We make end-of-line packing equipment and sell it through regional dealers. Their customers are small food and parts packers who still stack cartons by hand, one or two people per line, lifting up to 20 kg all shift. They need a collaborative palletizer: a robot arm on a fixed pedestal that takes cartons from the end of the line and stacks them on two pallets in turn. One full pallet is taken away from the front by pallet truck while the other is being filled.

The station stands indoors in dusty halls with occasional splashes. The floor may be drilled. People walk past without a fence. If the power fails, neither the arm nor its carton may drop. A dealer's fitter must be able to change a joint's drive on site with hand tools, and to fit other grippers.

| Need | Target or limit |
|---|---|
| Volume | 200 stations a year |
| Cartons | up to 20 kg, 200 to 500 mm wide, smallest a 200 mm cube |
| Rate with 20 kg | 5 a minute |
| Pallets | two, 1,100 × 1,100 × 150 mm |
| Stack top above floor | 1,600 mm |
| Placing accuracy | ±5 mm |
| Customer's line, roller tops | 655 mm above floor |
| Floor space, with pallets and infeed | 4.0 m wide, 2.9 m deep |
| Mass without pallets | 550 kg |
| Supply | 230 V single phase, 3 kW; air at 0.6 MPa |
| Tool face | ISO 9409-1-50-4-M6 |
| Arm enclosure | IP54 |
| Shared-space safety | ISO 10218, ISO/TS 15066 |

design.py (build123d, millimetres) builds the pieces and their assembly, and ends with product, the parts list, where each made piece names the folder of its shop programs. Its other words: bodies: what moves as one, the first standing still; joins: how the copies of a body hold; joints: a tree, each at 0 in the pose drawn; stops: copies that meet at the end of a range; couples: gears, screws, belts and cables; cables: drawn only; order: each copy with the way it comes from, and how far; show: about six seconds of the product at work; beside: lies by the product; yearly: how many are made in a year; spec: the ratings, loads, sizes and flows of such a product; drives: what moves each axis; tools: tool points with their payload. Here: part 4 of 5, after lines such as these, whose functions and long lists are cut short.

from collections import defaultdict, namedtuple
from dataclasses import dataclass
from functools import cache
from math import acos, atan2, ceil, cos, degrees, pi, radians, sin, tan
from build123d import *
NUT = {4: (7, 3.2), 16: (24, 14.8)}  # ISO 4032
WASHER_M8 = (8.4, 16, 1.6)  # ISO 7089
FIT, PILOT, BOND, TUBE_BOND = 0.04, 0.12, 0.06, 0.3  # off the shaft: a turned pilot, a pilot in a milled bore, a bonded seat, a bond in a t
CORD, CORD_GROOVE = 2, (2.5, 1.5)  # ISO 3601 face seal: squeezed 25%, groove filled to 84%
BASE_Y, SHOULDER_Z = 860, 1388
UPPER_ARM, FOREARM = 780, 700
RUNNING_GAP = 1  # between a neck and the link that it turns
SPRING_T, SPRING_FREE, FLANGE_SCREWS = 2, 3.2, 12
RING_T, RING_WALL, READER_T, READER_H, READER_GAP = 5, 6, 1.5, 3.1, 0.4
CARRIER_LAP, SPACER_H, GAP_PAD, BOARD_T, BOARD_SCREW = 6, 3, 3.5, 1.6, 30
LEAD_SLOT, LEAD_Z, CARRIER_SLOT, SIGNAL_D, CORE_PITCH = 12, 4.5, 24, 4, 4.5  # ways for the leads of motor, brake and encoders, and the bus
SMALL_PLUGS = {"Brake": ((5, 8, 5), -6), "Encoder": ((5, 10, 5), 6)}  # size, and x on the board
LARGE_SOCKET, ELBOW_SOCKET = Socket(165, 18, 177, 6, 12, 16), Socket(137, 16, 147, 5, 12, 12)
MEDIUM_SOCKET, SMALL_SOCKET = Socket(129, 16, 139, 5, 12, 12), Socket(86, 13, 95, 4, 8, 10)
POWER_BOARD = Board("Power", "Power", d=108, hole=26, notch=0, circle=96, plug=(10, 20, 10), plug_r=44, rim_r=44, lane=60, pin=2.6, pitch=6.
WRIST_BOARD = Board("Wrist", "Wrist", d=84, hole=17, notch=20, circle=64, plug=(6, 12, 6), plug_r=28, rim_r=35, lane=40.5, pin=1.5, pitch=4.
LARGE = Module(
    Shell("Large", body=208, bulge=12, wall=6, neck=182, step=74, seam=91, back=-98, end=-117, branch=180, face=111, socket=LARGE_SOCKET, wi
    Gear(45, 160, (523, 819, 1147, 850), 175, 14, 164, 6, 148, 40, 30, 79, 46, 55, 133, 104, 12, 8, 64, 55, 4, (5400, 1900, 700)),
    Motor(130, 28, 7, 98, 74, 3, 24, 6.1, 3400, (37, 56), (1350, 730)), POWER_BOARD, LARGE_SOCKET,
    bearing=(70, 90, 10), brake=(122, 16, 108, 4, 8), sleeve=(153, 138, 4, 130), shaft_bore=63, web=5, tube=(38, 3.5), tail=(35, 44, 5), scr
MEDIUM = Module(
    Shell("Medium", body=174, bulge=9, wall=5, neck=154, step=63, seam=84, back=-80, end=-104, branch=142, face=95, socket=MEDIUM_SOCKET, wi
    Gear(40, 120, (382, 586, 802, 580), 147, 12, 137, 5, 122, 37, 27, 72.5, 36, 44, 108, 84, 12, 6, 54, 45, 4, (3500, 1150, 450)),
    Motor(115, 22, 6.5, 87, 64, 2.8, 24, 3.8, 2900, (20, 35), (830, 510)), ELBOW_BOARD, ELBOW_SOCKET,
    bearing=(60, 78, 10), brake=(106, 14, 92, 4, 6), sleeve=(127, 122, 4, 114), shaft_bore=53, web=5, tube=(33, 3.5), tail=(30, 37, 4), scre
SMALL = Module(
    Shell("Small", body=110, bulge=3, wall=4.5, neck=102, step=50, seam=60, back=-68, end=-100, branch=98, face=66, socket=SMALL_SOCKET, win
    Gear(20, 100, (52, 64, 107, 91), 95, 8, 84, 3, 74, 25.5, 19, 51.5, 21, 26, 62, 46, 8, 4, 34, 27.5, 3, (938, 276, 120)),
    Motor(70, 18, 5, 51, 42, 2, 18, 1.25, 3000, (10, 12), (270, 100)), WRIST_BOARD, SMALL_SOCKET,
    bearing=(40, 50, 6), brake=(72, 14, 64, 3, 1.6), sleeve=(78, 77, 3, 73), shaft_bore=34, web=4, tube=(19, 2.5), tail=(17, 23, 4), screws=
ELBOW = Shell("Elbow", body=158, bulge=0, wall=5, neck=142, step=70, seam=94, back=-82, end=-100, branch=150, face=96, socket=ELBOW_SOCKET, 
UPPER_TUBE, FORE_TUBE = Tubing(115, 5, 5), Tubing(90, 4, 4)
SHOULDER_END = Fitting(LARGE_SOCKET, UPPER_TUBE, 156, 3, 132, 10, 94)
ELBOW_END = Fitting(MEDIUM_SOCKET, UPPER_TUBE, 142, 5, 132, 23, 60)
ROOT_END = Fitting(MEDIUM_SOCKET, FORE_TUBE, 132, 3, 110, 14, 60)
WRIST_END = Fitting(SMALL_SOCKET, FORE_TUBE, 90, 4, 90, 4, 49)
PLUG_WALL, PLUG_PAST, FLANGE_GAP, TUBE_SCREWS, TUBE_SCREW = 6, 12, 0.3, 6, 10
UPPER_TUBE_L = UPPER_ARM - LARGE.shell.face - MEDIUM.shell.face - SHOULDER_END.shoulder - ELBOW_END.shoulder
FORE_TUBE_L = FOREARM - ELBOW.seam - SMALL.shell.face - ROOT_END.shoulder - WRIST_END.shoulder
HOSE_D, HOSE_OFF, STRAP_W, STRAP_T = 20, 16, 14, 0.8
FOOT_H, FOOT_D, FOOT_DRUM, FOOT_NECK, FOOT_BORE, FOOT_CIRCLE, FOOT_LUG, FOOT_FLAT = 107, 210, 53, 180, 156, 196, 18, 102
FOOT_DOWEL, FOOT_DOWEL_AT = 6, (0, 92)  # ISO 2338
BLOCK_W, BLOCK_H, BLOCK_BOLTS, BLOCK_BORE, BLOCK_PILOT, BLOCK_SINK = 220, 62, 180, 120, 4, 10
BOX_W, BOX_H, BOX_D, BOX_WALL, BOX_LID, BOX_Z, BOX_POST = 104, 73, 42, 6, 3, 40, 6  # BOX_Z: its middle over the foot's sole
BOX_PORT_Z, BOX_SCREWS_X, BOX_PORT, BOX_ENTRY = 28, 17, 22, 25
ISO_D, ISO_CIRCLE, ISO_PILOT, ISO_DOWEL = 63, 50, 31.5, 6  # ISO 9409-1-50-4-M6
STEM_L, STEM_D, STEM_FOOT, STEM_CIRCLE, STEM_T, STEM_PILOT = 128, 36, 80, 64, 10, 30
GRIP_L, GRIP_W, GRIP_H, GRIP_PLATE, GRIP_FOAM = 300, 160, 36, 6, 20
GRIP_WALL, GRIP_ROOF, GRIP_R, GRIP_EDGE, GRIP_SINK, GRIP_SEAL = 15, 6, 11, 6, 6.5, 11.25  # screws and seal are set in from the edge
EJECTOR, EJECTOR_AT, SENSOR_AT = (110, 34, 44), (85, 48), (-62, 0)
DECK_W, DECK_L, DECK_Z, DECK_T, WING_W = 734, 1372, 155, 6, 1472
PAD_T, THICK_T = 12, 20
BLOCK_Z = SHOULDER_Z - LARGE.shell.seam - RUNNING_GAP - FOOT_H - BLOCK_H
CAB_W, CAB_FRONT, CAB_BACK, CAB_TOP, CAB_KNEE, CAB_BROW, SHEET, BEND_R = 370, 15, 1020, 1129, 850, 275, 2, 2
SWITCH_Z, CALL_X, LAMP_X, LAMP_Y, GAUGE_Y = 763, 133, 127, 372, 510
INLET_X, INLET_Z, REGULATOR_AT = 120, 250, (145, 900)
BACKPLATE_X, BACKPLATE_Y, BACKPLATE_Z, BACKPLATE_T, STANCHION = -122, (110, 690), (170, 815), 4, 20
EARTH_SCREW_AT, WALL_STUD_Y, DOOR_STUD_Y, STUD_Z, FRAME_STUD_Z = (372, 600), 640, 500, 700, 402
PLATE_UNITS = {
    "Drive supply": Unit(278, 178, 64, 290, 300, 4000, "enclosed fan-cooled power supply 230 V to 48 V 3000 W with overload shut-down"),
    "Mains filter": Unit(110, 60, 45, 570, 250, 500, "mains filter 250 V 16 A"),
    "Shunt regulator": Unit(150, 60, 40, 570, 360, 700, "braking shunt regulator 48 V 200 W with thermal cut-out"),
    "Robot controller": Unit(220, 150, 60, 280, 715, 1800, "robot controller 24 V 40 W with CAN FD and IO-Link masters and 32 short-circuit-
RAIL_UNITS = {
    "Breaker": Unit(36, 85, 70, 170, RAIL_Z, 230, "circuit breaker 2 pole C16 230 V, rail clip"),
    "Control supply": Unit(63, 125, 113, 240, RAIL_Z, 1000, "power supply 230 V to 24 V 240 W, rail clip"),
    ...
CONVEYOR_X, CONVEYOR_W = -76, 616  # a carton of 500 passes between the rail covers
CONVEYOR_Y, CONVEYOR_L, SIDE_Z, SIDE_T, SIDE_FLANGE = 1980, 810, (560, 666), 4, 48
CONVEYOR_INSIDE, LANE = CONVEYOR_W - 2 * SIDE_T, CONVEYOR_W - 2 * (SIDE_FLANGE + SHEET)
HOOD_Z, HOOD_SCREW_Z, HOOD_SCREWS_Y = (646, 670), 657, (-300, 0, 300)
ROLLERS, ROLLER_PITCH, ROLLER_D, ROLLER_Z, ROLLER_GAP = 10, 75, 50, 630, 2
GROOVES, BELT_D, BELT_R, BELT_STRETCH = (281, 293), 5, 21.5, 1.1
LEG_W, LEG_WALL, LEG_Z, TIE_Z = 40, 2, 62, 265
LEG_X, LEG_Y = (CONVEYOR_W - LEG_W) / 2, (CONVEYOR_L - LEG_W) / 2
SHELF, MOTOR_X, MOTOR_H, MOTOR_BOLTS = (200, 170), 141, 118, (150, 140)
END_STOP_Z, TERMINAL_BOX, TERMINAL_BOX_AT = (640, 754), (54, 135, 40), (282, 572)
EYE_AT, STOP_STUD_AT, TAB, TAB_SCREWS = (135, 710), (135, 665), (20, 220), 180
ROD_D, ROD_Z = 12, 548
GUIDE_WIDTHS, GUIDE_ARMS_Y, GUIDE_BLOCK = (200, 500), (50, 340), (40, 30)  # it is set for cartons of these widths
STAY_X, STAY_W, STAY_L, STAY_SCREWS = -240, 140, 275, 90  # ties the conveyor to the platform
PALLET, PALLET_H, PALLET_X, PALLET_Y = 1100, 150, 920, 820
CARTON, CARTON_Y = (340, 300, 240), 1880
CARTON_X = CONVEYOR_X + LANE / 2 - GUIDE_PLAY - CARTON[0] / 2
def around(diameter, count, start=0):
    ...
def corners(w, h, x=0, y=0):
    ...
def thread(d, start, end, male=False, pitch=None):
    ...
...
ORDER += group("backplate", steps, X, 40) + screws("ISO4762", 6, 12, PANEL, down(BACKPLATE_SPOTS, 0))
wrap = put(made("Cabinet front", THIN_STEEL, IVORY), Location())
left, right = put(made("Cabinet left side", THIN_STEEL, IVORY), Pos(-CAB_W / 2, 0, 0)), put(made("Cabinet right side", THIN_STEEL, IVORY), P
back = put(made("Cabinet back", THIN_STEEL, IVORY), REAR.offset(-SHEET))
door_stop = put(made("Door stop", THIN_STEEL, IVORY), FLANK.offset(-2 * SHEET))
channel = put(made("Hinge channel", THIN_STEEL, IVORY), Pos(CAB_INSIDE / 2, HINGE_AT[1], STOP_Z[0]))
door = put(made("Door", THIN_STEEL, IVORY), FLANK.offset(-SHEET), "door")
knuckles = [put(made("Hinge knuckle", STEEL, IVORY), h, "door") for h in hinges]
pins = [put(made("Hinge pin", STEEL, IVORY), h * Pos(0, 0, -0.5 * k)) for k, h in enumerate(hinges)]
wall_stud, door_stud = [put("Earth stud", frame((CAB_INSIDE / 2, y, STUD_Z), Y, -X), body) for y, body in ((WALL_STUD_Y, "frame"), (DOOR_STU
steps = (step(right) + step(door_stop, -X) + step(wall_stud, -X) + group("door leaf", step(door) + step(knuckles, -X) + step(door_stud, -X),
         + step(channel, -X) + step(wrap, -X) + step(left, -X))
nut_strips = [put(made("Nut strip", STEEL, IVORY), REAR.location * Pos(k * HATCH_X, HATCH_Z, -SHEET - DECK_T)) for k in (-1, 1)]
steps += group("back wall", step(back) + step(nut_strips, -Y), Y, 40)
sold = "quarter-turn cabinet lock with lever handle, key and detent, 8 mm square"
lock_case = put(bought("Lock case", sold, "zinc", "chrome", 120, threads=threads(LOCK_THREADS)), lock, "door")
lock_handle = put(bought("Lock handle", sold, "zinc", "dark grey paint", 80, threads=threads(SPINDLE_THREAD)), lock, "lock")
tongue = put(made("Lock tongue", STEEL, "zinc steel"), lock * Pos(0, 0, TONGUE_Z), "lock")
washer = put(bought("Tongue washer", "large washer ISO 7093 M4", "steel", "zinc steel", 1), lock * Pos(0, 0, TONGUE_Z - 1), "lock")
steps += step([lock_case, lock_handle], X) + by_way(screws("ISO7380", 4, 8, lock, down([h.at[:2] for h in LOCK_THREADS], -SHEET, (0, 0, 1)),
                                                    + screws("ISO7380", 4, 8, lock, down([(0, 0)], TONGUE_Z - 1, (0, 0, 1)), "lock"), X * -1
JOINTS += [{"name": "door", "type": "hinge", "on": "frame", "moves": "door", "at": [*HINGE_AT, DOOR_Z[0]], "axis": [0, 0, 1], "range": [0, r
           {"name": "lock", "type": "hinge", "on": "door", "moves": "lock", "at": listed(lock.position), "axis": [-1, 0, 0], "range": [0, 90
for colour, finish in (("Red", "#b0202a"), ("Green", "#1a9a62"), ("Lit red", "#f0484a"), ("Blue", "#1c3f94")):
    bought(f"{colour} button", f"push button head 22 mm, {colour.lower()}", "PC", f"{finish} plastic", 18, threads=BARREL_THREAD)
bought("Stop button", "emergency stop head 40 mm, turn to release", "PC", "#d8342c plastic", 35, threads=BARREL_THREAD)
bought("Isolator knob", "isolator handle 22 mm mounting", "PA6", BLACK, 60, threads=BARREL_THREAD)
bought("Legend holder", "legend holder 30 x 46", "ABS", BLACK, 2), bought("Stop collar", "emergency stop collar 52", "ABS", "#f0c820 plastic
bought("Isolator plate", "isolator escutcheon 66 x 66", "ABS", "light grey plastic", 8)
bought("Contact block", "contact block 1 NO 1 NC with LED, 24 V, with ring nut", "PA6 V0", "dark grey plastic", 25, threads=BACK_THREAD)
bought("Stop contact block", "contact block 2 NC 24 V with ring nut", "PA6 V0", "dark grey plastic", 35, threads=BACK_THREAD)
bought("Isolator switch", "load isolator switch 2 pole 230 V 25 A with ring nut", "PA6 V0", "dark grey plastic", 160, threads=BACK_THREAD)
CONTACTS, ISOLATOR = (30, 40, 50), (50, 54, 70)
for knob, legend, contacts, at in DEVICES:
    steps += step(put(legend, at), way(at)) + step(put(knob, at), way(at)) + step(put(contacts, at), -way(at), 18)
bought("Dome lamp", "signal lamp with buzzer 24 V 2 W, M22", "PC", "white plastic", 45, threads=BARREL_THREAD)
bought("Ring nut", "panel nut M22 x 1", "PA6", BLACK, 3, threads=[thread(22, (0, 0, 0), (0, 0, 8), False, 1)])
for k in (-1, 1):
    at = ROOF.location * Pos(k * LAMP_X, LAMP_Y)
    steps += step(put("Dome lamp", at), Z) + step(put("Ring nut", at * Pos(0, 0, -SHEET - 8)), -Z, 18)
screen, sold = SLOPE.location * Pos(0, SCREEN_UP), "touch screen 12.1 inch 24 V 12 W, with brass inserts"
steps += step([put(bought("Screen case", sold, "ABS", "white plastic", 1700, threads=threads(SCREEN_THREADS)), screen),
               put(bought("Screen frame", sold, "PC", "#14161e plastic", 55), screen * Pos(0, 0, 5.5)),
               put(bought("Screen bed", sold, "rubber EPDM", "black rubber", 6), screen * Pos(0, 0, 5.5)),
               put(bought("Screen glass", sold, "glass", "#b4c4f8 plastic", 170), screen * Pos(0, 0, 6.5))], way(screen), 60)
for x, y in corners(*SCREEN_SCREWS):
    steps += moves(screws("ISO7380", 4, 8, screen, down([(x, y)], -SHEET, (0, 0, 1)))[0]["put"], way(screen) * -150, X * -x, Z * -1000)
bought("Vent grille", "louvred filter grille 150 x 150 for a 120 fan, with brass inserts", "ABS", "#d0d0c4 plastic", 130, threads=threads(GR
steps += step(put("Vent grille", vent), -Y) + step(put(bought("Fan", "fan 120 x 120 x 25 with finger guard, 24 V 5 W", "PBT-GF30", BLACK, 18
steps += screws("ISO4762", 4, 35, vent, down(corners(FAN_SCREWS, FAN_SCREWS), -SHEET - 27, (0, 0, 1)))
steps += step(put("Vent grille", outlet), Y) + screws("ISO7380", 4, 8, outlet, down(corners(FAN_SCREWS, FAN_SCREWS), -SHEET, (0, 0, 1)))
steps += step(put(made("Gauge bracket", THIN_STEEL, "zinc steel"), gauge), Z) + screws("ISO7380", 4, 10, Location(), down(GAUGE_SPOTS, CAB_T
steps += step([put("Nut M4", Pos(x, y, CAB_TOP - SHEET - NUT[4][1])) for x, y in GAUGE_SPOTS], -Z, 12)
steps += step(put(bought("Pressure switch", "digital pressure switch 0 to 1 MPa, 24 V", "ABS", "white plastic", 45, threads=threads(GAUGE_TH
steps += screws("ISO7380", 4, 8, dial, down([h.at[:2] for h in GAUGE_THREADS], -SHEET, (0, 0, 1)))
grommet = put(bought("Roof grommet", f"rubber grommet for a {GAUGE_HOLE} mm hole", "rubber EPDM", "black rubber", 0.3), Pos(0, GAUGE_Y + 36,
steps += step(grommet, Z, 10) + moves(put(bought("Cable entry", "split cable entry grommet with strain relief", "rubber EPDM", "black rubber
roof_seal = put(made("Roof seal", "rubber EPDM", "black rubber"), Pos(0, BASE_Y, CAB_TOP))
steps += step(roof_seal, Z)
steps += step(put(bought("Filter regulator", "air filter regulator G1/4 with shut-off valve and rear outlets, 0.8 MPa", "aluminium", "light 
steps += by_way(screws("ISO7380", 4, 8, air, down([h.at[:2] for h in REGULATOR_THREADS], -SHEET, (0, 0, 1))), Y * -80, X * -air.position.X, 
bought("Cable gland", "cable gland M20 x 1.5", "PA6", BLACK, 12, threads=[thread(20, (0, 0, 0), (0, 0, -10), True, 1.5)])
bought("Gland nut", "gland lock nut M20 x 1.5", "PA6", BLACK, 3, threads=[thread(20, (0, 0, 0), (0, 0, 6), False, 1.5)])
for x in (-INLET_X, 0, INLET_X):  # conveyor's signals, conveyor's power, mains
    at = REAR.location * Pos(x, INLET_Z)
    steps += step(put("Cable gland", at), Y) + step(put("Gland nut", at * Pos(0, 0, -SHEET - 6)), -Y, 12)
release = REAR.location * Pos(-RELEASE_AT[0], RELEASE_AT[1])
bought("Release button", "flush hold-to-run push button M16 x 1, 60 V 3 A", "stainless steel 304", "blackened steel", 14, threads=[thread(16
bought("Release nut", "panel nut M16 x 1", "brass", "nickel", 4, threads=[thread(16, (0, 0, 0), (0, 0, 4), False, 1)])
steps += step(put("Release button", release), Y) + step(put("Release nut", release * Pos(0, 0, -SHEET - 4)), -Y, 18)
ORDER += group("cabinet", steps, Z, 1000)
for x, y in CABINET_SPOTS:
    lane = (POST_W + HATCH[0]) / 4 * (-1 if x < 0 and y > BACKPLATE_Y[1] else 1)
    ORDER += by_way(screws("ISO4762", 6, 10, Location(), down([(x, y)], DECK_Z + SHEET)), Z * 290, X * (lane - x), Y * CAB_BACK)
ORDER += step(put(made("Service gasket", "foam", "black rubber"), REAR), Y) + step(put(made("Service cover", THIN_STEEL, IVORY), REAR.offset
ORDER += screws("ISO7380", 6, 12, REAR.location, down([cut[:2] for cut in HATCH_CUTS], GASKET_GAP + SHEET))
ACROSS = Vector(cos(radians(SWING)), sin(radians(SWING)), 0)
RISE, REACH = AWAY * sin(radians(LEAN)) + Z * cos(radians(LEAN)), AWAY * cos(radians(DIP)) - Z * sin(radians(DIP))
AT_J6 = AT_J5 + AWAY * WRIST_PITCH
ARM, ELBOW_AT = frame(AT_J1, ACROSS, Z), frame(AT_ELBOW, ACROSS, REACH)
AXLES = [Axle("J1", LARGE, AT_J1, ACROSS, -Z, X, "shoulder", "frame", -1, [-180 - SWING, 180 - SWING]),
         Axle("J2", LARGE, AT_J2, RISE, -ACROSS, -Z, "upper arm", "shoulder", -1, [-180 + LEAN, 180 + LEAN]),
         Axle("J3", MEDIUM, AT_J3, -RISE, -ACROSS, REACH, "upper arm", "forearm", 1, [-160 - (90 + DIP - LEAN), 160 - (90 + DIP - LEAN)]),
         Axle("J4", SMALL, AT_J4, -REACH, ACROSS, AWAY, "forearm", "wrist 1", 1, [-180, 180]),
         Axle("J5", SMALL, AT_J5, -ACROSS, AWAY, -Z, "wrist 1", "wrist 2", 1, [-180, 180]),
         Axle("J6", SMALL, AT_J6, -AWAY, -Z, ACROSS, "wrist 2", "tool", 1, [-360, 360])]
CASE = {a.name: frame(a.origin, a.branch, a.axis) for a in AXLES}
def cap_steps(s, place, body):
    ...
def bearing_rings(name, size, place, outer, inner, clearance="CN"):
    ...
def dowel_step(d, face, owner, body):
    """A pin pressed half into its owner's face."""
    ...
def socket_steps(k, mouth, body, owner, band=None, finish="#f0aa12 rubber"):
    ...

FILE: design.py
def joint_steps(a):
    """Builds one joint aside, and enters its hinge, rotor, drive and leads. Gives the steps and the casting's name."""
    j, case, spin, link = a.module, CASE[a.name], f"{a.name} rotor", a.link
    n, g, m, b, s, out, fore = j.name, j.gear, j.motor, j.board, j.shell, frame(a.origin, a.clock, a.axis), a.axis
    at = lambda z: case * Pos(0, 0, z)
    casting = put(made(f"{n} housing", "aluminium A356", YELLOW), case, link)
    sleeve = put(made(f"{n} motor sleeve", ALLOY, "aluminium"), case, link)
    shaft = put(made(f"{n} rotor shaft", "alloy steel 42CrMo4", "bright steel"), case, spin)
    flange = put(made(f"{n} output flange", "aluminium 7075-T6", "aluminium"), out * Pos(0, 0, s.seam), a.next)
    tube = put(made(f"{n} cable tube", ALLOY, "aluminium"), out, a.next)
    carrier = put(made(f"{n} board carrier", ALLOY, "aluminium"), case, link)
    sold = ("strain wave reducer, hollow unit {} with crossed roller bearing, high-torque series, {} to 1, {} N m at 2000 rpm, {} N m continuous, {} N m peak, tilting moment {} N m, bore {}"
            .format(g.size, g.ratio, *g.ratings, g.bore))
    gear = [put(bought(f"{n} reducer case", sold, "alloy steel", "grey steel", g.grams[0]), at(j.seat), link),
            put(bought(f"{n} reducer output", sold, "bearing steel", "bright steel", g.grams[1], threads=threads(output_threads(g))), out * Pos(0, 0, j.seat), a.next),
            put(bought(f"{n} reducer input", sold, "alloy steel", "bright steel", g.grams[2], threads=threads(input_threads(g))), at(j.seat), spin)]
    sold = f"frameless torque motor {m.d} x {m.stack}, bore {m.bore}, {m.torque} N m, 48 V {m.amps[0]} A, {m.amps[1]} A peak, {m.rpm} rpm"
    stator = put(bought(f"{n} stator", sold, "laminated silicon steel and copper", "copper", m.grams[0]), at(j.stack_back), link)
    rotor = put(bought(f"{n} rotor", sold, "steel ring with neodymium magnets", "nickel", m.grams[1]), at(j.stack_back), spin)
    races = bearing_rings(f"{n} bearing", j.bearing, at(j.bulkhead), link, spin, "C3")  # ISO 5753: its tight seat widens the thin inner ring
    tail = bearing_rings(f"{n} tube bearing", j.tail, at(j.reader_z), link, a.next)
    spring = put(bought(f"{n} wave spring", f"wave spring for a {j.bearing[1]} mm bearing, free height {SPRING_FREE}", "spring steel", "blackened steel", round(j.bearing[1] / 35, 1), flexible=True), at(j.bulkhead - j.bearing[2]), link)
    sold = f"hollow spring-applied brake {j.brake[4]} N m, 48 V {brake_watts(j)} W, {j.brake[0]} x {j.brake[1]}"
    brake = [put(bought(f"{n} brake", sold, "steel", "zinc steel", round(j.brake[0] ** 2 / 22), threads=threads(board_threads(j))), at(j.rear), link),
             put(bought(f"{n} brake disc", sold, "steel with friction linings", "dark grey steel", round(j.brake[0] / 3)), at(j.rear), spin)]
    sold = f"dual absolute magnetic encoder 19 bit, 3.3 V, with ribbon lead, rings {j.shaft_seat} and {j.tube_seat} on set screw hubs"
    reader, ring_steps = put(bought(f"{n} encoder reader", sold, "FR4", "green plastic", round(j.room / 4)), at(j.reader_z), link), []
    for side, seat, z, body in (("motor", j.shaft_seat, j.shaft_end, spin), ("output", j.tube_seat, j.output_ring, a.next)):
        hub = put(bought(f"{n} {side} encoder ring", sold, "steel with magnetic rubber", "blackened steel", round(0.7 * (seat + RING_WALL)), threads=threads(ring_threads(seat))), at(z), body)
        ring_steps += step(hub, -fore, 70) + screws("ISO4026", 3, RING_WALL, at(z), [(Vector(h.at) + Vector(h.along) * (FIT / 2), h.along) for h in ring_threads(seat)], body)
    seal = put(bought(f"{n} lip seal", f"rotary lip seal {j.output.d} x {j.skirt} x 5", "rubber NBR", "black rubber", round(j.skirt / 7)), at(s.seam), link)
    top, holes = at(j.board_z) * FLIP, around(b.circle, 4, 45)
    spacers = [put(bought("Board spacer", f"aluminium spacer 3.2 x 6 x {SPACER_H}", "aluminium", "aluminium", 0.2), at(j.board_z) * Pos(x, y), link) for x, y in holes]
    pad = put(bought(f"{b.kin} gap pad", f"die-cut self-adhesive thermal gap pad 3 W/mK, {GAP_PAD} thick", "silicone", "light blue rubber", round(b.pad[1] ** 2 / 350)), at(j.carrier_back - GAP_PAD), link)
    board = put(made(f"{b.name} drive board", "FR4", "green plastic"), top, link)
    sold = f"keyed board connector with its plug, {20 if b is WRIST_BOARD else 60} A"  # only the socket is soldered; the plug pulls off with its cable
    plugs = [put(bought(f"{b.kin} connector", sold, "PA6 V0", "#e8c838 plastic", round(b.plug[1] / 3)), top * Rot(0, 0, turn) * Pos(r, 0, BOARD_T), link) for turn, r in ((0, b.plug_r), (90, b.plug_r), (180, b.rim_r))]
    for (kind, (_, x)), poles in zip(SMALL_PLUGS.items(), (2, 6)):
        plugs.append(put(bought(f"{kind} connector", f"keyed board connector with its plug, {poles} pole 2 A", "PA6 V0", "white plastic", 0.5), top * Rot(0, 0, 270) * Pos(b.rim_r, x, BOARD_T), link))
    bush = put(bought(f"{b.kin} cable bush", f"cable bush for a {b.hole} mm hole", "PA6", BLACK, 1), top, link)
    join("glue", stator, sleeve), join("glue", shaft, rotor), join("glue", tube, flange), join("glue", pad, carrier)
    join("press", races[1], shaft), join("press", tail[0], carrier), join("press", seal, casting), join("press", bush, board), join("solder", board, *plugs)

    # The rotor's bearing is pressed on at the bench, by its inner ring, and slides through the stator onto its spring.
    # For service everything comes off again by its screws: board, carrier, encoder rings and brake at the rear; flange with tube, seal and reducer with rotor in front.
    steps = (step(casting) + group(f"{a.name} stator", step(sleeve) + step(spring, fore, 110) + step(stator, fore, 100), fore, 150)
             + group(f"{a.name} gear", step(gear) + step(shaft, -fore, 10) + screws("ISO4762", g.in_m, j.screws[2], case, down(around(g.in_circle, 6), j.input_end - j.web, (0, 0, 1)), spin)
                     + step(rotor, -fore, 90) + step(races, -fore, 50), fore, 170)
             + screws("ISO4762", g.m, j.screws[0], case, down(around(g.circle, FLANGE_SCREWS), j.seat + g.flange_t), link) + step(seal, fore, 20)
             + group(f"{a.name} output", step(flange) + step(tube, -fore, 30) + dowel_step(j.output.m, out * Pos(-j.output.dowel, 0, s.seam + j.flange_top), flange, a.next), fore, 190)
             + screws("ISO4762", g.out_m, j.screws[1], out, down(around(g.out_circle, g.out_count), s.seam + flange_grip(j)), a.next)
             + step(brake, -fore, 80) + screws("ISO4762", j.brake[3], j.screws[3], case, down(brake_screws(j), j.brake_back + j.brake[3] + 0.5, (0, 0, 1)), link) + ring_steps
             + group(f"{a.name} carrier", step(carrier) + step(tail, fore, 50) + step(reader, fore, 50) + screws("ISO4762", 3, 6, case, down(reader_screws(j), j.reader_z + READER_T), link, 35)
                     + step(pad, -fore, 10), -fore, 80)  # with heat paste in its lap
             + step(spacers, -fore, 60) + group(f"{a.name} board", step(board) + step(plugs, -fore, 10) + step(bush, -fore, 10), -fore, 50)
             + screws("ISO4762", 3, BOARD_SCREW, top, down(holes, BOARD_T), link) + cap_steps(s, case, link))

    on, moving = (a.next, link) if a.sense < 0 else (link, a.next)
    JOINTS.append({"name": a.name, "type": "hinge", "on": on, "moves": moving, "at": listed(a.origin), "axis": listed(fore * a.sense), "range": a.range})
    JOINTS.append({"name": spin, "type": "hinge", "on": link, "moves": spin, "at": listed(a.origin), "axis": listed(fore)})
    COUPLES.append({"follows": spin, "drive": a.name, "ratio": -g.ratio, "between": [gear[2], gear[1]], "unit": True})
    DRIVES.append({"joint": a.name, "by": [stator, rotor], "rated": j.torque[0], "peak": j.torque[1], "speed": j.speed, "brake": True})

    plug_z, edge, z = j.board_z - BOARD_T - b.plug[2] / 2, b.rim_r + b.plug[0] / 2, j.bulkhead + LEAD_Z
    lane = max(j.sleeve[1] / 2 + 1.6 * b.phase, edge + 3.3 * b.phase)
    for k, colour in zip((-1, 0, 1), ("brown", "black", "grey")):  # phases U, V, W
        y = 1.1 * b.phase * k
        cable(b.phase, f"{colour} rubber", course(b.phase, case, link, (m.rim - m.d / 2 + 0.5, y, z), (-lane, y, z), (-lane, k * b.pitch, plug_z), (-edge, k * b.pitch, plug_z)))
    ((deep, _, high), brake_x), (_, encoder_x) = SMALL_PLUGS.values()
    plug_z, edge = j.board_z - BOARD_T - high / 2, b.rim_r + deep / 2
    side, z = max(j.brake[0] / 2 + 4.5, b.d / 2 + 2), j.brake_back + 4
    for x, colour in ((brake_x - 1.25, "red"), (brake_x + 1.25, "blue")):  # brake
        cable(1.3, f"{colour} rubber", course(1.3, case, link, (x, j.brake[0] / 2 - 0.5, z), (x, side, z), (x, side, plug_z), (x, edge, plug_z)))
    side, z = b.d / 2 + 2, j.reader_z + READER_T + 0.5  # encoders: a ribbon of six cores, round the board's edge
    cable(1, "grey rubber", course(1, case, link, (encoder_x, j.room / 2 - 3, z), (encoder_x, side, z), (encoder_x, side, plug_z), (encoder_x, edge, plug_z)))
    return steps, casting


def tube_steps(name, near, far, names, start, length, body):
    """A link tube with an end fitting bonded and screwed into each end; start is the near socket's mouth."""
    along, middle = way(start), start * Pos(0, 0, near.shoulder)
    ends = [start, middle * Pos(0, 0, length + far.shoulder) * FLIP]
    tube = put(made(name, ALLOY, WHITE), middle, body)
    plugs = [put(made(n, ALLOY, WHITE), end, body) for n, end in zip(names, ends)]
    join("glue", tube, *plugs)
    steps = step(tube) + step(plugs[0], -along, 110) + step(plugs[1], along, 110) + sunk_screws(near.tube.m, TUBE_SCREW, middle, tube_holes(near, far, length), body)
    return group(name.lower(), steps, along, 30), tube, ends


# ---------------------------------------------------------------- the arm, from the base out
BLOCK_AT, FOOT_AT = Pos(0, BASE_Y, BLOCK_Z), Pos(0, BASE_Y, BLOCK_Z + BLOCK_H)
BOX_AT = FOOT_AT * frame((0, -FOOT_FLAT, BOX_Z), X, -Y)
base = put(made("Base block", ALLOY, "#8e8c88 paint"), BLOCK_AT)
ORDER += step(base, Z) + screws("ISO4762", 16, 70, BLOCK_AT, down(corners(BLOCK_BOLTS, BLOCK_BOLTS), BLOCK_H - BLOCK_SINK)) + dowel_step(FOOT_DOWEL, FOOT_AT * Pos(*FOOT_DOWEL_AT), base, "frame")
ORDER += screws("ISO7380", 8, 12, BLOCK_AT, [(h.at, h.along) for h in BLOCK_SIDE_HOLES])
foot = put(made("Foot", ALLOY, WHITE), FOOT_AT)
ORDER += step(foot, Z) + screws("ISO4762", 8, 35, FOOT_AT, down(FOOT_SPOTS, FOOT_LUG))

built = {a.name: joint_steps(a) for a in AXLES}
mouth = lambda name, j: CASE[name] * branch_plane(j.shell.face).location
upper, upper_tube, upper_ends = tube_steps("Upper arm tube", SHOULDER_END, ELBOW_END, ("Shoulder fitting", "Elbow fitting"), mouth("J2", LARGE), UPPER_TUBE_L, "upper arm")
fore, fore_tube, fore_ends = tube_steps("Forearm tube", ROOT_END, WRIST_END, ("Forearm fitting", "Wrist fitting"), ELBOW_AT * Pos(0, 0, ELBOW.seam), FORE_TUBE_L, "forearm")
elbow = put(made("Elbow housing", "aluminium A356", YELLOW), ELBOW_AT, "forearm")
ORDER += group("J1", built["J1"][0], Z, 40) + socket_steps(LARGE_SOCKET, FOOT_AT * Pos(0, 0, FOOT_H), "frame", foot, "Foot band", "#d8d8d4 rubber")
ORDER += group("J2", built["J2"][0] + upper + socket_steps(LARGE_SOCKET, mouth("J2", LARGE), "upper arm", built["J2"][1], "Large band"), ACROSS, 40)
ORDER += socket_steps(LARGE_SOCKET, mouth("J1", LARGE), "shoulder", built["J1"][1], "Large band")
ORDER += group("J3", built["J3"][0], RISE, 40) + socket_steps(MEDIUM_SOCKET, mouth("J3", MEDIUM), "upper arm", built["J3"][1], "Medium band")
ORDER += group("forearm", step(elbow) + fore + socket_steps(ROOT_END.socket, fore_ends[0], "forearm", elbow, "Medium band"), -ACROSS, 40)
ORDER += socket_steps(ELBOW_SOCKET, ELBOW_AT * branch_plane(ELBOW.face).location, "forearm", elbow, "Elbow band") + cap_steps(ELBOW, ELBOW_AT, "forearm")
for a in AXLES[3:]:
    ORDER += group(a.name, built[a.name][0], -a.branch, 30) + socket_steps(SMALL_SOCKET, mouth(a.name, SMALL), a.link, built[a.name][1], "Small band")

junction = put(made("Junction box", ALLOY, "#cfcdc6 paint"), BOX_AT)  # bedded on the foot with flange sealant
grommets = [put(bought("Trunk grommet", f"split multi-way cable grommet for a {BOX_ENTRY} mm hole", "rubber EPDM", "black rubber", 3), Pos(point(BOX_AT, BOX_TRUNK))),
            put(bought("Port grommet", f"rubber grommet for a {BOX_PORT} mm hole", "rubber EPDM", "black rubber", 0.6), BOX_AT * Pos(0, BOX_PORT_Z - BOX_Z, BOX_WALL))]
join("press", junction, *grommets)
ORDER += group("junction box", step(junction) + step(grommets[0], -Z, 10) + step(grommets[1], -Y, 50), -Y, 40) + screws("ISO4762", 5, 16, BOX_AT, down([(k * BOX_SCREWS_X, 0) for k in (-1, 1)], BOX_WALL))
ORDER += step(put(bought("Hose gland", "conduit gland M20 x 1.5 for a 20 mm hose", "PA6", BLACK, 15, threads=[thread(20, (0, 0, 0), (0, 0, -BOX_WALL), True)]), BOX_AT * frame(BOX_HOSE, Y, -X)), -X)
ORDER += step(put(bought("Service socket", "teach pendant socket with cover, M20 x 1.5", "zinc", "#cfcdc6 paint", 90, threads=[thread(20, (0, 0, 0), (0, 0, -BOX_WALL), True)]), BOX_AT * frame(BOX_SOCKET, Z, X)), X)
ORDER += step(put(bought("Blanking plug", "blanking plug M16 x 1.5 with sealing lip", "PA6", BLACK, 2, threads=[thread(16, (0, 0, 0), (0, 0, -BOX_WALL), True, 1.5)]), BOX_AT * frame(BOX_SPARE, X, Y)), Z)
ORDER += step(put(bought("Lid seal", f"O-ring 91 x {CORD}", "rubber NBR", "black rubber", 1.1), BOX_AT * Pos(0, 0, BOX_D - CORD_GROOVE[1] + CORD / 2)), -Y)
ORDER += step(put(made("Junction box lid", "aluminium 5052-H32", "#cfcdc6 paint"), BOX_AT * Pos(0, 0, BOX_D)), -Y) + screws("ISO7380", 4, 10, BOX_AT, down(LID_SPOTS, BOX_D + BOX_LID))

TOOL_AT = frame(AT_J6, ACROSS, -Z) * Pos(0, 0, SMALL.shell.seam + RUNNING_GAP)
STEM_AT = TOOL_AT * Pos(0, 0, TOOL_FACE)
GRIP_AT = STEM_AT * Pos(0, 0, STEM_L)
PLUG_AT = TOOL_AT * frame(TOOL_PLUG[0], Z, -Vector(TOOL_PLUG[1]))
tool = put(made("Tool flange", ALLOY, "aluminium"), TOOL_AT, "tool")
ORDER += step(tool, -Z) + socket_steps(SMALL_SOCKET, TOOL_AT * FLIP, "tool", tool, "Small band") + dowel_step(ISO_DOWEL, STEM_AT * Pos(*DOWEL_SPOT), tool, "tool")
ORDER += step(put(bought("Tool plug", "M8 socket with its angled plug, 8 pole", "brass", "nickel", 14, threads=[thread(8, (0, 0, 0), (0, 0, -10), True, 1)]), PLUG_AT, "tool"), way(PLUG_AT))
ORDER += step(put(made("Gripper stem", ALLOY, "aluminium"), STEM_AT, "tool"), -Z) + screws("ISO4762", 6, 20, STEM_AT, down(ISO_SPOTS, STEM_T), "tool")
gripper = put(made("Gripper body", ALLOY, "#1c1c1e paint"), GRIP_AT, "tool")

suction = put(made("Suction plate", ALLOY, "aluminium"), GRIP_AT * Pos(0, 0, GRIP_H), "tool")
foam = put(made("Suction foam", "foam", "black rubber"), GRIP_AT * Pos(0, 0, GRIP_H + GRIP_PLATE), "tool")
join("glue", foam, suction)
bought("Flow valve", "self-closing vacuum check valve M5", "aluminium", "aluminium", 2, threads=[thread(5, (0, 0, 0), (0, 0, 1 - GRIP_PLATE), True)])
valves = [put("Flow valve", GRIP_AT * Pos(x, y, GRIP_H) * FLIP, "tool") for x, y in SUCTION]
steps = step(gripper) + step(put(bought("Ejector", "multi-stage vacuum ejector 300 Nl/min with latching 24 V valve, check valve, blow-off valve and port seal", "aluminium", "dark grey paint", 360), GRIP_AT * Pos(*EJECTOR_AT), "tool"), Z)
steps += screws("ISO4762", 4, 50, GRIP_AT, down(EJECTOR_SPOTS, -EJECTOR[2], (0, 0, 1)), "tool")  # with thread sealant
steps += step(put(bought("Vacuum sensor", "IO-Link vacuum sensor 24 V with two valve outputs, M5 with sealing ring", "brass", "nickel", 10, threads=[thread(5, (0, 0, 0), (0, 0, GRIP_ROOF - 1), True)]), GRIP_AT * Pos(*SENSOR_AT), "tool"), Z)
bought("Sealing ring", "sealing ring DIN 7603 A 6 x 10 x 1", "copper", "copper", 0.4)
ORDER += (group("gripper", steps, -Z, 60) + step([put("Sealing ring", GRIP_AT * Pos(x, y, GRIP_ROOF), "tool") for x, y in STEM_SPOTS], -Z)
          + screws("ISO4762", 6, 16, GRIP_AT, down(STEM_SPOTS, GRIP_ROOF + 1), "tool", GRIP_H)
          + step(put(bought("Gripper seal", f"O-ring 253 x {CORD}", "rubber NBR", "black rubber", 3), GRIP_AT * Pos(0, 0, GRIP_H - CORD_GROOVE[1] + CORD / 2), "tool"), -Z)
          + group("suction pad", step(suction) + step(valves, Z, 10) + step(foam, -Z), -Z, 40) + singly(screws("ISO4762", 4, 35, GRIP_AT, down(GRIP_SPOTS, GRIP_SINK, (0, 0, 1)), "tool", GRIP_SINK)))

CLIPS = []
for t, size, tube, ends, fittings, side, body in ((UPPER_TUBE, "Upper arm", upper_tube, upper_ends, (SHOULDER_END, ELBOW_END), RISE.cross(ACROSS) * -1 - ACROSS * tan(radians(10)), "upper arm"),
                                                  (FORE_TUBE, "Forearm", fore_tube, fore_ends, (ROOT_END, WRIST_END), ACROSS.cross(REACH), "forearm")):
    for end, f in zip(ends, fittings):
        at = frame(point(end, (0, 0, f.screws)), side, way(ends[0]))
        clip = put(bought(f"{size} hose clip", f"conduit holder {HOSE_D} for a {t.d} tube", "PA6", BLACK, 12), at, body)
        strap = put(bought(f"{size} hose strap", f"worm drive hose clip {t.d} x {STRAP_W}", "stainless steel 304", "stainless steel", 40, flexible=True), at, body)
        join("clamp", strap, tube, clip)
        ORDER += step(clip, way(at, X)) + fitted([strap])
        CLIPS.append([body, listed(point(at, (t.d / 2 + HOSE_OFF, 0, 0))), listed(way(at))])

# ---------------------------------------------------------------- conveyor, pallets and carton
LINE = Pos(CONVEYOR_X, CONVEYOR_Y, 0)
LEGS = corners(2 * LEG_X, 2 * LEG_Y)
EDGES = [LINE * frame((k * CONVEYOR_W / 2, 0, 0), X * k, Z) for k in (-1, 1)]
SHELF_AT, STOP_AT = LINE * Pos(MOTOR_X, ROLLER_YS[0], SHELF_Z), LINE * frame((0, -CONVEYOR_L / 2, 0), X, -Y)
legs = [put(made("Conveyor leg", STEEL, GREY), LINE * frame((x, y, LEG_Z), Z, X)) for x, y in LEGS]
shoes = [put(made("Leg plate", STEEL, GREY), LINE * Pos(x, y, LEG_Z - THICK_T)) for x, y in LEGS]
ties = [put(made("Conveyor tie", STEEL, GREY), LINE * Pos(0, k * LEG_Y, TIE_Z)) for k in (-1, 1)]
rails = [put(made("Conveyor rail", STEEL, GREY), edge) for edge in EDGES]
rail_ends = [put(made("Rail end", THIN_STEEL, GREY), LINE * frame((k * (CONVEYOR_W - SIDE_FLANGE) / 2, CONVEYOR_L / 2, sum(SIDE_Z) / 2), X, Y)) for k in (-1, 1)]
tabs = [put(made("Guard tab", STEEL, GREY), EDGES[1] * frame((-SHEET - DECK_T, k * TAB_Y, TAB_Z), Y, X)) for k in (-1, 1)]
inner_guard = put(made("Inner guard", THIN_STEEL, GREY), LINE * frame((LANE / 2, 0, 0), Y, X))
shelf, end_stop = put(made("Motor shelf", STEEL, GREY), SHELF_AT), put(made("End stop", STEEL, GREY), STOP_AT)
lead_ins = [put(made("Lane lead-in", STEEL, GREY), LINE * frame((k * LANE / 2, CONVEYOR_L / 2 + SHEET, SIDE_Z[1] - DECK_T * (k > 0)), X * k, Z * k)) for k in (-1, 1)]
tie_rod = put(made("Tie rod", STEEL, GREY), LINE * frame((0, -LEG_Y, ROD_Z), Y, X))
stay = put(made("Conveyor stay", STEEL, GREY), Pos(STAY_X, STAY_Y, DECK_Z))
stop_stud = put("Earth stud", STOP_AT * Pos(*STOP_STUD_AT, DECK_T))
for leg, shoe, tie, side in zip(legs, shoes, (0, 0, 1, 1), (0, 1, 1, 0)):
    join("weld", leg, shoe, ties[tie], rails[side])
for pair in (*zip(rails, rail_ends), *zip(rail_ends, lead_ins), *zip(legs[1:3], tabs)):
    join("weld", *pair)
join("weld", ties[0], shelf, stay), join("weld", tie_rod, *legs[:2]), join("weld", end_stop, *rails, stop_stud), join("weld", inner_guard, rails[1], *ties)
steps = (step(ties[0]) + step(legs[:2], Z, 600) + step(rails, Z) + step(legs[2:], -Z) + step(ties[1], Y, 60) + step(shoes, -Z) + step(inner_guard, -X) + step(shelf, Z)
         + step(tie_rod, -Y) + step(end_stop, -Y) + step(stop_stud, -Y) + step(stay, -Y) + step(rail_ends, Y) + step(lead_ins, Y) + step(tabs, X))
bought("Conveyor foot", "levelling foot M16 x 110, pad 100", "steel", "#b8743c paint", 520, threads=[thread(16, (0, 0, 20), (0, 0, 110), True)])
for k, (x, y) in enumerate(LEGS):
    steps += group(f"conveyor foot {k + 1}", step(put("Conveyor foot", LINE * Pos(x, y))) + step(put("Lock nut", LINE * Pos(x, y, LEG_Z - THICK_T - NUT[16][1])), Z, 90), -Z, 80)
sold, drive_at = "gear motor 230 V 120 W, 90 rpm, 10 N m, with round belt pulley", LINE * frame((0, ROLLER_YS[0], DRIVE_Z), Y, X)  # the cartons run at 14 m/min
motor = [put(bought("Gear motor", sold, "aluminium", "#1e2222 paint", 5200), SHELF_AT * Pos(0, 0, DECK_T)),
         put(bought("Gear motor pulley", sold, "steel", "blackened steel", 560), drive_at, "conveyor drive")]
steps += moves(motor, X * -40, Y * -200) + singly(screws("ISO4762", 6, 16, SHELF_AT, down(corners(*MOTOR_BOLTS), DECK_T + 10)))
JOINTS.append({"name": "conveyor", "type": "hinge", "on": "frame", "moves": "conveyor drive", "at": listed(drive_at.position), "axis": [1, 0, 0]})
DRIVES.append({"joint": "conveyor", "by": motor, "rated": 10, "peak": 16, "speed": 540})
for name, span, grams in (("Drive belt", ROLLER_Z - DRIVE_Z, 12), ("Roller belt", ROLLER_PITCH, 6)):  # stretch is their tension
    bought(name, f"round belt {BELT_D} x {round(2 * (span + pi * BELT_R) / BELT_STRETCH)}, welded endless", "TPU", "#3a9a48 rubber", grams)
sold, driver, rollers = f"conveyor roller {ROLLER_D} x {CONVEYOR_INSIDE} with two grooves and ball bearings", ("conveyor", motor[1]), []
for k, y in enumerate(ROLLER_YS):
    at, name = LINE * frame((0, y, ROLLER_Z), Y, X), f"roller {k + 1}"
    rollers.append(put(bought("Roller", sold, "steel", "zinc steel", 1250), at, name))
    steps += step([rollers[-1], put(bought("Roller axle", sold, "steel", "zinc steel", 730, threads=threads(AXLE_THREADS)), at)], Z, 80)
    steps += screws("ISO4762", 8, 16, at, [((0, 0, i * CONVEYOR_W / 2), (0, 0, -i)) for i in (-1, 1)])
    belt = put("Roller belt" if k else "Drive belt", LINE * frame((GROOVES[k % 2], y, ROLLER_Z), -Y if k else -Z, X))
    steps += fitted([belt], "wound")  # endless: it is slipped over its rollers' ends before they are screwed in
    JOINTS.append({"name": name, "type": "hinge", "on": "frame", "moves": name, "at": listed(at.position), "axis": [1, 0, 0]})
    COUPLES.append({"follows": name, "drive": driver[0], "between": [rollers[-1], driver[1]], "belt": belt})
    driver = (name, rollers[-1])
hoods = [put(made("Rail cover", THIN_STEEL, GREY), edge) for edge in EDGES]
guide_at = LINE * Pos(guide_x(CARTON[0]), 5 - CONVEYOR_L / 2, HOOD_Z[1] + 3)
clamps = [(CONVEYOR_X + GUIDE_SCREW_X, guide_at.position.Y + y) for y in GUIDE_ARMS_Y]
blocks = [put(made("Guide block", STEEL, GREY), Pos(x, y, HOOD_Z[1])) for x, y in clamps]
guide = put(made("Side guide", STEEL, GREY), guide_at)
arms = [put(made("Guide arm", STEEL, GREY), guide_at * Pos(-DECK_T, y, PAD_T - 3)) for y in GUIDE_ARMS_Y]
join("weld", hoods[0], *blocks), join("weld", guide, *arms)
steps += group("left rail cover", step(hoods[0]) + step(blocks, Z), Z, 50) + step(hoods[1], Z, 50)
for edge in EDGES:
    steps += screws("ISO7380", 4, 6, edge, [((SHEET, y, HOOD_SCREW_Z), (-1, 0, 0)) for y in HOOD_SCREWS_Y])
PIECES["Washer M8"], z = {"bought": "ISO7089 M8"}, HOOD_Z[1] + PAD_T + DECK_T
steps += (group("side guide", step(guide) + step(arms, -X), Z, 60) + step([put("Washer M8", Pos(x, y, z)) for x, y in clamps], Z, 10)
          + screws("ISO4762", 8, 16, Location(), down(clamps, z + WASHER_M8[2])))
steps += step(put(made("Belt guard", THIN_STEEL, GREY), EDGES[1]), X, 60) + screws("ISO7380", 4, 8, EDGES[1], [((0, y, z), (-1, 0, 0)) for y, z in GUARD_SPOTS])
at = STOP_AT * Pos(*TERMINAL_BOX_AT, DECK_T)
steps += step(put(bought("Conveyor starter", "motor starter box 230 V with 24 V coil, overload trip, capacitor and cable glands", "ABS", "#b4b4ac plastic", 300), at), -Y)
steps += screws("ISO4762", 4, 16, at, down(STARTER_SPOTS, STARTER_SEAT), deep=TERMINAL_BOX[2])
steps += step(put(bought("Photocell", "diffuse photocell M12 x 1 with lock nut, 24 V", "brass", "nickel", 25, threads=[thread(12, (0, 0, 0.5), (0, 0, DECK_T), True, 1)]), STOP_AT * Pos(*EYE_AT)), -Y)
ORDER += group("conveyor", steps, Y, 100) + screws("ISO4762", 8, 16, PLACE_OF[stay], down(STAY_SPOTS, DECK_T))
sold, pallets = f"double-faced plastic pallet {PALLET} x {PALLET} x {PALLET_H} with anti-slip plugs", []
bought("Pallet", sold, "HDPE", "#1b3fb0 plastic", 22000, prop=True), bought("Pallet plug", sold, "rubber EPDM", "#34322e rubber", 3, prop=True)
for k in (-1, 1):
    at = Pos(k * PALLET_X, PALLET_Y, 0)
    unit = [put("Pallet", at), *[put("Pallet plug", at * Pos(x, y, PALLET_H)) for x, y in PALLET_PLUG_SPOTS]]
    ORDER += step(unit, Z, 200)
    pallets += unit
carton = put(bought("Carton", "filled carton {} x {} x {}".format(*CARTON), "card", "#a8845c paint", 10000, prop=True), Pos(CARTON_X, CARTON_Y, ROLLER_Z + ROLLER_D / 2), "carton")
JOINTS.append({"name": "carton", "type": "slide", "on": "frame", "moves": "carton", "at": listed(PLACE_OF[carton].position), "axis": [0, 0, 1], "range": [0, 50], "loose": True})  # it lies on the rollers
ORDER += step(carton, Z, 100)


# ================================================================ cables and hoses
# 230 V 16 A: rear gland, isolator, C16 breaker, filter; from there the drive supply, the control supply and the conveyor's starter, which feeds its motor.
# Earth: the mains cable's third core goes to the earth terminals, and on to filter, backplate, cabinet wall, door and platform; with the conveyor's power to its frame.
# 48 V power, held to 44 A by the controller: drive supply, two contactors in series, C50 breaker, terminal row (with the shunt across plus and 0 V), trunk, and from board to board J1 to J6.
#   The bus carries the joints' power, not their phase currents: 1.9 kW (40 A) as J2 lifts 20 kg at full reach and full speed, before the motor's own losses; the controller keeps the sum under 2.1 kW, so that the station stays within 3 kW.
#   Its two FEP cores have 6 mm2 as far as J3; there a 15 A fuse on the elbow's board guards the 1.5 mm2 cores and the plugs of the wrist.
#   Each board feeds its motor (rated and peak: 37 and 56 A in J1 and J2, 20 and 35 A in J3, 10 and 12 A in the wrist), its brake (48 V) and both encoders (3.3 V).
# 48 V logic, 3 A: drive supply, ahead of the contactors; C3 breaker; safety relay. Four cores of 0.25 mm2 leave it for the arm, with a CAN FD pair and the tool's two leads:
#   LOGIC, always on, for the joints' two processors and encoders; SAFE A, the only supply of the gate drivers; SAFE B, their enable; and BRAKE, the only supply of the coils.
#   None of them is fed from the power bus, so a sinking arm that charges the bus keeps none alive. Each coil also has its own switch, which both processors must close.
# 24 V 10 A: control supply to controller and safety relay; the controller serves screen, buttons, lamps, fan, pressure switch, the pendant's data
#, and by IO-Link the vacuum sensor, whose outputs switch the ejector's valves.
#   The controller's cable to the terminal row ties its 0 V to that of the bus. Logic, brakes and tool return by the bus's blue core, which no contact breaks.
# The stop button, and the pendant's stop and enabling switch, go to the safety relay on two channels each; it has spare inputs for the site's scanner and further stops.
#   It opens SAFE A, SAFE B and BRAKE, and drops both contactors and the starter, whose coil hangs on it: torque goes and the brakes close.
#   The ejector's valve stays as it was, so the carton is still held; when air pressure or vacuum falls, the controller sets the carton down.
# The release button on the cabinet's back wall feeds BRAKE from LOGIC while it is held. With torque off, a joint that is pushed by hand then lifts its brake in short pulses.
# Air 0.6 MPa: filter regulator on the back wall, junction box, outside hose, ejector; a branch goes to the pressure switch.
def laid(place, body, across, *points):
    """A stretch of the bus: its body, and its corners, each with the direction from the plus core to the 0 V core; at a plug, that of its pins."""
    return body, [(point(place, p), way(place, across)) for p in points]


def back_along(stretch):
    return stretch[0], stretch[1][::-1]


def bus(core, *stretches):
    """Two power cores and, between them, eight signal cores in a braided sleeve. All are fine-stranded and loose, with no jacket, so they wind round each other as a joint turns."""
    for k, d, finish in ((-1, core, "red rubber"), (0, SIGNAL_D, BUS), (1, core, "blue rubber")):
        through, last, shift = [], None, k * (core + SIGNAL_D + 1) / 2
        for body, corners_of in stretches:
            if last:  # the row twists between two stretches, so that red meets the plus pin of both plugs
                (end, row), (start, across) = last, corners_of[0]
                run = Axis((0, 0, 0), start - end)
                twist = row.get_signed_angle(across, run.direction)
                parts = ceil(abs(twist) / 50)
                through += [[body, listed(end + (start - end) * (n / parts) + row.rotate(run, twist * n / parts) * shift), listed(run.direction)] for n in range(1, parts)]
            through += course(d, Location(), body, *[p + a * shift for p, a in corners_of])
            last = corners_of[-1]
        cable(d, finish, through)


def bus_in(name, j, body):
    """From the rear of a joint's tube over to the board's first plug."""
    b, top = j.board, j.board_z - BOARD_T - j.board.plug[2]
    turn = top - 3.2 * SIGNAL_D
    return laid(CASE[name], body, X, (0, 0, j.board_z), (0, 0, turn), (0, -b.plug_r, turn), (0, -b.plug_r, top))


def bus_out(name, j, body, past=0):
    """From the board's second plug, along the motor sleeve and out through the branch."""
    b, z, lane = j.board, j.board_z - BOARD_T - j.board.plug[2] / 2, j.sleeve[1] / 2 + 2.5
    return laid(CASE[name], body, Y, (b.plug_r - 0.1, 0, z), (b.lane, 0, z), (lane, 0, j.brake_back - 7 * (lane > b.lane + 1)), (lane, 0, 0), (lane + 3.6 * SIGNAL_D + past, 0, 0))


def terminal(name, side, shift=0, out=0):
    """A point on (or out from) a unit's upper or lower terminals."""
    u = {**PLATE_UNITS, **RAIL_UNITS}[name]
    return (BACKPLATE_X + 30, u.y + shift, u.z + side * (u.h / 2 + out))


def jumper(d, finish, start, end, level):
    wire(d, finish, start, (*start[:2], level), (*end[:2], level), end)


def drop(d, finish, device, depth, end, level):
    """From the back of a panel device to a unit's upper terminals."""
    start, clear = point(device, (0, 0, -depth)), point(device, (0, 0, -depth - 4 * d))
    inward = [(end[0], clear.Y, clear.Z)] * (clear.X < end[0])  # round the backplate's edge
    wire(d, finish, start, clear, *inward, (max(clear.X, end[0]), max(clear.Y, end[1] - 40), level), (end[0], end[1], level), end)


BUS, MAINS, SIGNAL, EARTH, AIR = "dark grey rubber", "black rubber", "grey rubber", "green-yellow rubber", "#2a7fd0 plastic"
thick, thin = POWER_BOARD.core, WRIST_BOARD.core
trunk_y, port_z = TRUNK_AT[1], BLOCK_Z + BLOCK_H + BOX_PORT_Z
riser = lambda name, z: (TRUNK_AT[0] + LEAD_WAYS[name][0], trunk_y + LEAD_WAYS[name][1], z)
start, up = terminal("Terminal row", 1, 20), Vector(*TRUNK_AT) + BUS_WAY
bus(thick, laid(Location(), "frame", Vector(-1, 1).normalized(), start, (*start[:2], 640), up + Z * 760, up + Z * 900),
    ("frame", [(up + Z * 1100, BUS_ROW), (up + Z * port_z, BUS_ROW), *[(Vector(0, y, z), X) for y, z in ((trunk_y + 18, port_z), (BASE_Y, port_z), (BASE_Y, port_z + 40))]]), bus_in("J1", LARGE, "shoulder"))
bus(thick, bus_out("J1", LARGE, "shoulder"), bus_in("J2", LARGE, "upper arm"))
bus(thick, bus_out("J2", LARGE, "upper arm", 100), back_along(bus_out("J3", MEDIUM, "upper arm", 100)))
bus(thin, back_along(bus_in("J3", MEDIUM, "upper arm")), laid(ELBOW_AT, "forearm", Y, (ELBOW.body / 3, 0, 0), (0, 0, 0), (0, 0, ELBOW.seam + 80)), back_along(bus_out("J4", SMALL, "forearm", 80)))
bus(thin, back_along(bus_in("J4", SMALL, "forearm")), back_along(bus_out("J5", SMALL, "wrist 1")))

bus(thin, back_along(bus_in("J5", SMALL, "wrist 1")), back_along(bus_out("J6", SMALL, "wrist 2")))
plug_end = Vector(TOOL_PLUG[0]) + Vector(TOOL_PLUG[1]) * 10  # the tool socket's loose cores end in crimp contacts, which click into their plug once they are threaded
for d, finish, shift in ((SIGNAL_D, BUS, 0), (1.3, "blue rubber", 2.7)):  # the tool's 24 V and IO-Link leads in their sleeve, and its 0 V
    beside = Vector(TOOL_PLUG[1]) * -shift
    cable(d, finish, course(SIGNAL_D, Location(), "wrist 2", *[p + a * shift for p, a in bus_in("J6", SMALL, "wrist 2")[1][::-1]]),
          course(SIGNAL_D, TOOL_AT, "tool", beside + Z * 5, beside + Z * (plug_end.Z - shift), plug_end - Z * shift))
cable(5, MAINS, course(5, Location(), "tool", point(PLUG_AT, (34, 0, 12)), point(PLUG_AT, (48, 0, 12)), point(GRIP_AT, (*SENSOR_AT, -50)), point(GRIP_AT, (*SENSOR_AT, -16))))
cable(4, MAINS, course(4, GRIP_AT, "tool", (SENSOR_AT[0], 6, -8), (SENSOR_AT[0], EJECTOR_AT[1], -8), (EJECTOR_AT[0] - EJECTOR[0] / 2, EJECTOR_AT[1], -8)))

hose_start = point(BOX_AT, Vector(BOX_HOSE) - X * 6)
loose = lambda body, place, *points: [[body, listed(point(place, p))] for p in points]
cable(HOSE_D, MAINS, [["frame", listed(hose_start), [-1, 0, 0]], ["frame", listed(hose_start - X * 30), [-1, 0, 0]]],
      loose("frame", ARM, (-165, -109, -146)), loose("shoulder", ARM, (-232, -109, -96), (-257, -110, -28), (-216, -112, 34), (-109, -119, 50), (44, -129, 47)),
      loose("upper arm", ARM, (133, -133, 68), (180, -92, 135)), CLIPS[:2], loose("upper arm", ARM, (172, 145, 751), (120, 175, 824)),
      loose("forearm", ARM, (42, 237, 870)), loose("forearm", ELBOW_AT, (-42, -150, -12), (-28, -112, 72)), CLIPS[2:],
      loose("forearm", ELBOW_AT, (-6, -90, FOREARM - 21), (-19, -140, FOREARM + 65)),  # the wrist's loop bows out behind, with slack for J4 to J6
      loose("wrist 1", GRIP_AT, (-161, -95, -300), (-173, -147, -219), (-171, -122, -125)),
      loose("tool", GRIP_AT, (-136, -52, -65), (-71, 17, -34)), [["tool", listed(point(GRIP_AT, (EJECTOR_AT[0] - EJECTOR[0] / 2 - 8, EJECTOR_AT[1], 13 - EJECTOR[2]))), listed(ACROSS)]])

air_x, air_z = REGULATOR_AT
air_high, air_low = (air_z + z for z, _ in REGULATOR_PORTS)
wire(8, AIR, (air_x - 22, CAB_BACK + 24, air_z), (95, CAB_BACK + 24, air_z), (95, CAB_BACK + 24, 330), (-60, CAB_BACK + 300, 330))
wire(8, MAINS, (air_x, CAB_BACK, air_high), (air_x, trunk_y - 20, air_high), riser("air", 1020), riser("air", hose_start.Z), hose_start)
wire(4, AIR, (air_x, CAB_BACK, air_low), (air_x, trunk_y - 50, air_low), (3, GAUGE_Y + 36, 1000), (3, GAUGE_Y + 36, CAB_TOP + GAUGE_Z), (2, GAUGE_Y - SHEET, CAB_TOP + GAUGE_Z))
start, end = point(BOX_AT, Vector(BOX_SOCKET) - X * BOX_WALL), terminal("Robot controller", 1, 90)
wire(4, SIGNAL, start, riser("pendant", start.Z), riser("pendant", 960), (*end[:2], 850), end)
start, end = start - Y * 5.5, terminal("Safety relay", -1, -8)
wire(4, "yellow rubber", start, riser("pendant stop", start.Z), riser("pendant stop", 940), (34, end[1], 660), (34, end[1], 452), (*end[:2], 452), end)
start, end = point(release, (0, 0, -BARREL)), terminal("Safety relay", -1, -16)
for k, colour in ((-1, "red"), (1, "yellow")):  # LOGIC up to the release button, and BRAKE back
    wire(1.3, f"{colour} rubber", *[Vector(p) + Vector(k, k, k) / 2 for p in
                                    (start, (start.X, trunk_y, start.Z), (34, end[1], 670), (34, end[1], 452), (*end[:2], 452), end)])
wire(4, SIGNAL, (-2.5, GAUGE_Y - SHEET, CAB_TOP + GAUGE_Z), (-3, GAUGE_Y + 36, CAB_TOP + GAUGE_Z), (-3, GAUGE_Y + 36, 1000), terminal("Robot controller", 1, 100, 40), terminal("Robot controller", 1, 100))

mains_end = (10, CAB_FRONT + ISOLATOR[2], SWITCH_Z - 14)
wire(10, MAINS, (-INLET_X, CAB_BACK + 300, INLET_Z), (-INLET_X, 760, INLET_Z), (10, 680, INLET_Z), (10, 150, INLET_Z), (10, 150, SWITCH_Z - 14), mains_end)
start, end = (-12, CAB_FRONT + ISOLATOR[2], SWITCH_Z), terminal("Breaker", 1)
wire(6, MAINS, start, (-12, 130, SWITCH_Z), (-12, 130, 610), (*end[:2], 610), end)
end = terminal("Mains filter", 1, -30)
wire(6, MAINS, terminal("Breaker", -1), terminal("Breaker", -1, 0, 55), (-50, 230, 422), (-50, end[1], 422), (-50, end[1], 305), (end[0], end[1], 305), end)
jumper(6, MAINS, terminal("Mains filter", -1, -30), terminal("Drive supply", -1, 100), 185)
jumper(6, MAINS, terminal("Drive supply", 1, -100), terminal("Control supply", -1), 423)
jumper(7, "red rubber", terminal("Drive supply", 1, 80), terminal("First contactor", -1), 445)
jumper(7, "red rubber", terminal("First contactor", 1), terminal("Second contactor", 1), 595)
jumper(7, "red rubber", terminal("Second contactor", -1), terminal("Bus breaker", -1), 450)
jumper(5, "red rubber", terminal("Bus breaker", 1), terminal("Terminal row", 1, -25), 585)
jumper(7, "blue rubber", terminal("Drive supply", 1, 120), terminal("Terminal row", -1), 412)
end = terminal("Logic breaker", -1)
wire(2.5, "red rubber", (*end[:2], terminal("Drive supply", 1)[2]), end)
jumper(2.5, "red rubber", terminal("Logic breaker", 1), terminal("Safety relay", 1, -18), 585)
start, end = terminal("Safety relay", -1, 14), terminal("Terminal row", -1, -20)
wire(4, SIGNAL, start, (*start[:2], 432), (-64, start[1], 432), (-64, end[1], 432), (*end[:2], 432), end)  # LOGIC, SAFE A, SAFE B and BRAKE
for shift, colour in ((0, "red rubber"), (10, "blue rubber")):
    wire(5, colour, terminal("Shunt regulator", 1, 60 + shift), terminal("Terminal row", -1, 20 + shift))
wire(4, SIGNAL, terminal("Control supply", 1), terminal("Robot controller", -1, -40))
wire(4, SIGNAL, terminal("Safety relay", 1, -6), terminal("Robot controller", -1, 34))
jumper(4, SIGNAL, terminal("Safety relay", 1, 6), terminal("First contactor", 1, -20), 590)
jumper(4, SIGNAL, terminal("Safety relay", 1, 1), terminal("Second contactor", 1, 20), 610)
jumper(4, SIGNAL, terminal("Robot controller", -1, 95), terminal("Terminal row", 1, -10), 622)
end = terminal("Earth terminals", 1, -20)
wire(3, EARTH, mains_end, (24, 120, SWITCH_Z - 14), (24, end[1], 575), (*end[:2], 575), end)
wire(3, EARTH, (BACKPLATE_X + 10, *terminal("Earth terminals", 1)[1:]), (BACKPLATE_X + 2, EARTH_SCREW_AT[0], EARTH_SCREW_AT[1] - 5))
start, end = terminal("Earth terminals", -1, 15), terminal("Mains filter", 1, 5)
wire(3, EARTH, start, (*start[:2], 466), (-36, start[1], 466), (-36, end[1], 466), (-36, end[1], 315), (*end[:2], 315), end)
start, end = terminal("Earth terminals", -1, 5), point(PLACE_OF[frame_stud], (6, 0, 2.5))
wire(3, EARTH, start, (*start[:2], 470), (-28, start[1], 470), (-28, start[1], end.Z), (-28, end.Y, end.Z), end)
start, end = terminal("Earth terminals", 1, 10), point(PLACE_OF[wall_stud], (0, 6, 2.5))
wire(3, EARTH, start, (*start[:2], 574), (-10, start[1], 574), (-10, end.Y, 574), (end.X, end.Y, 574), end)
lug = lambda stud: listed(point(PLACE_OF[stud], (0, -6, 2.5)))
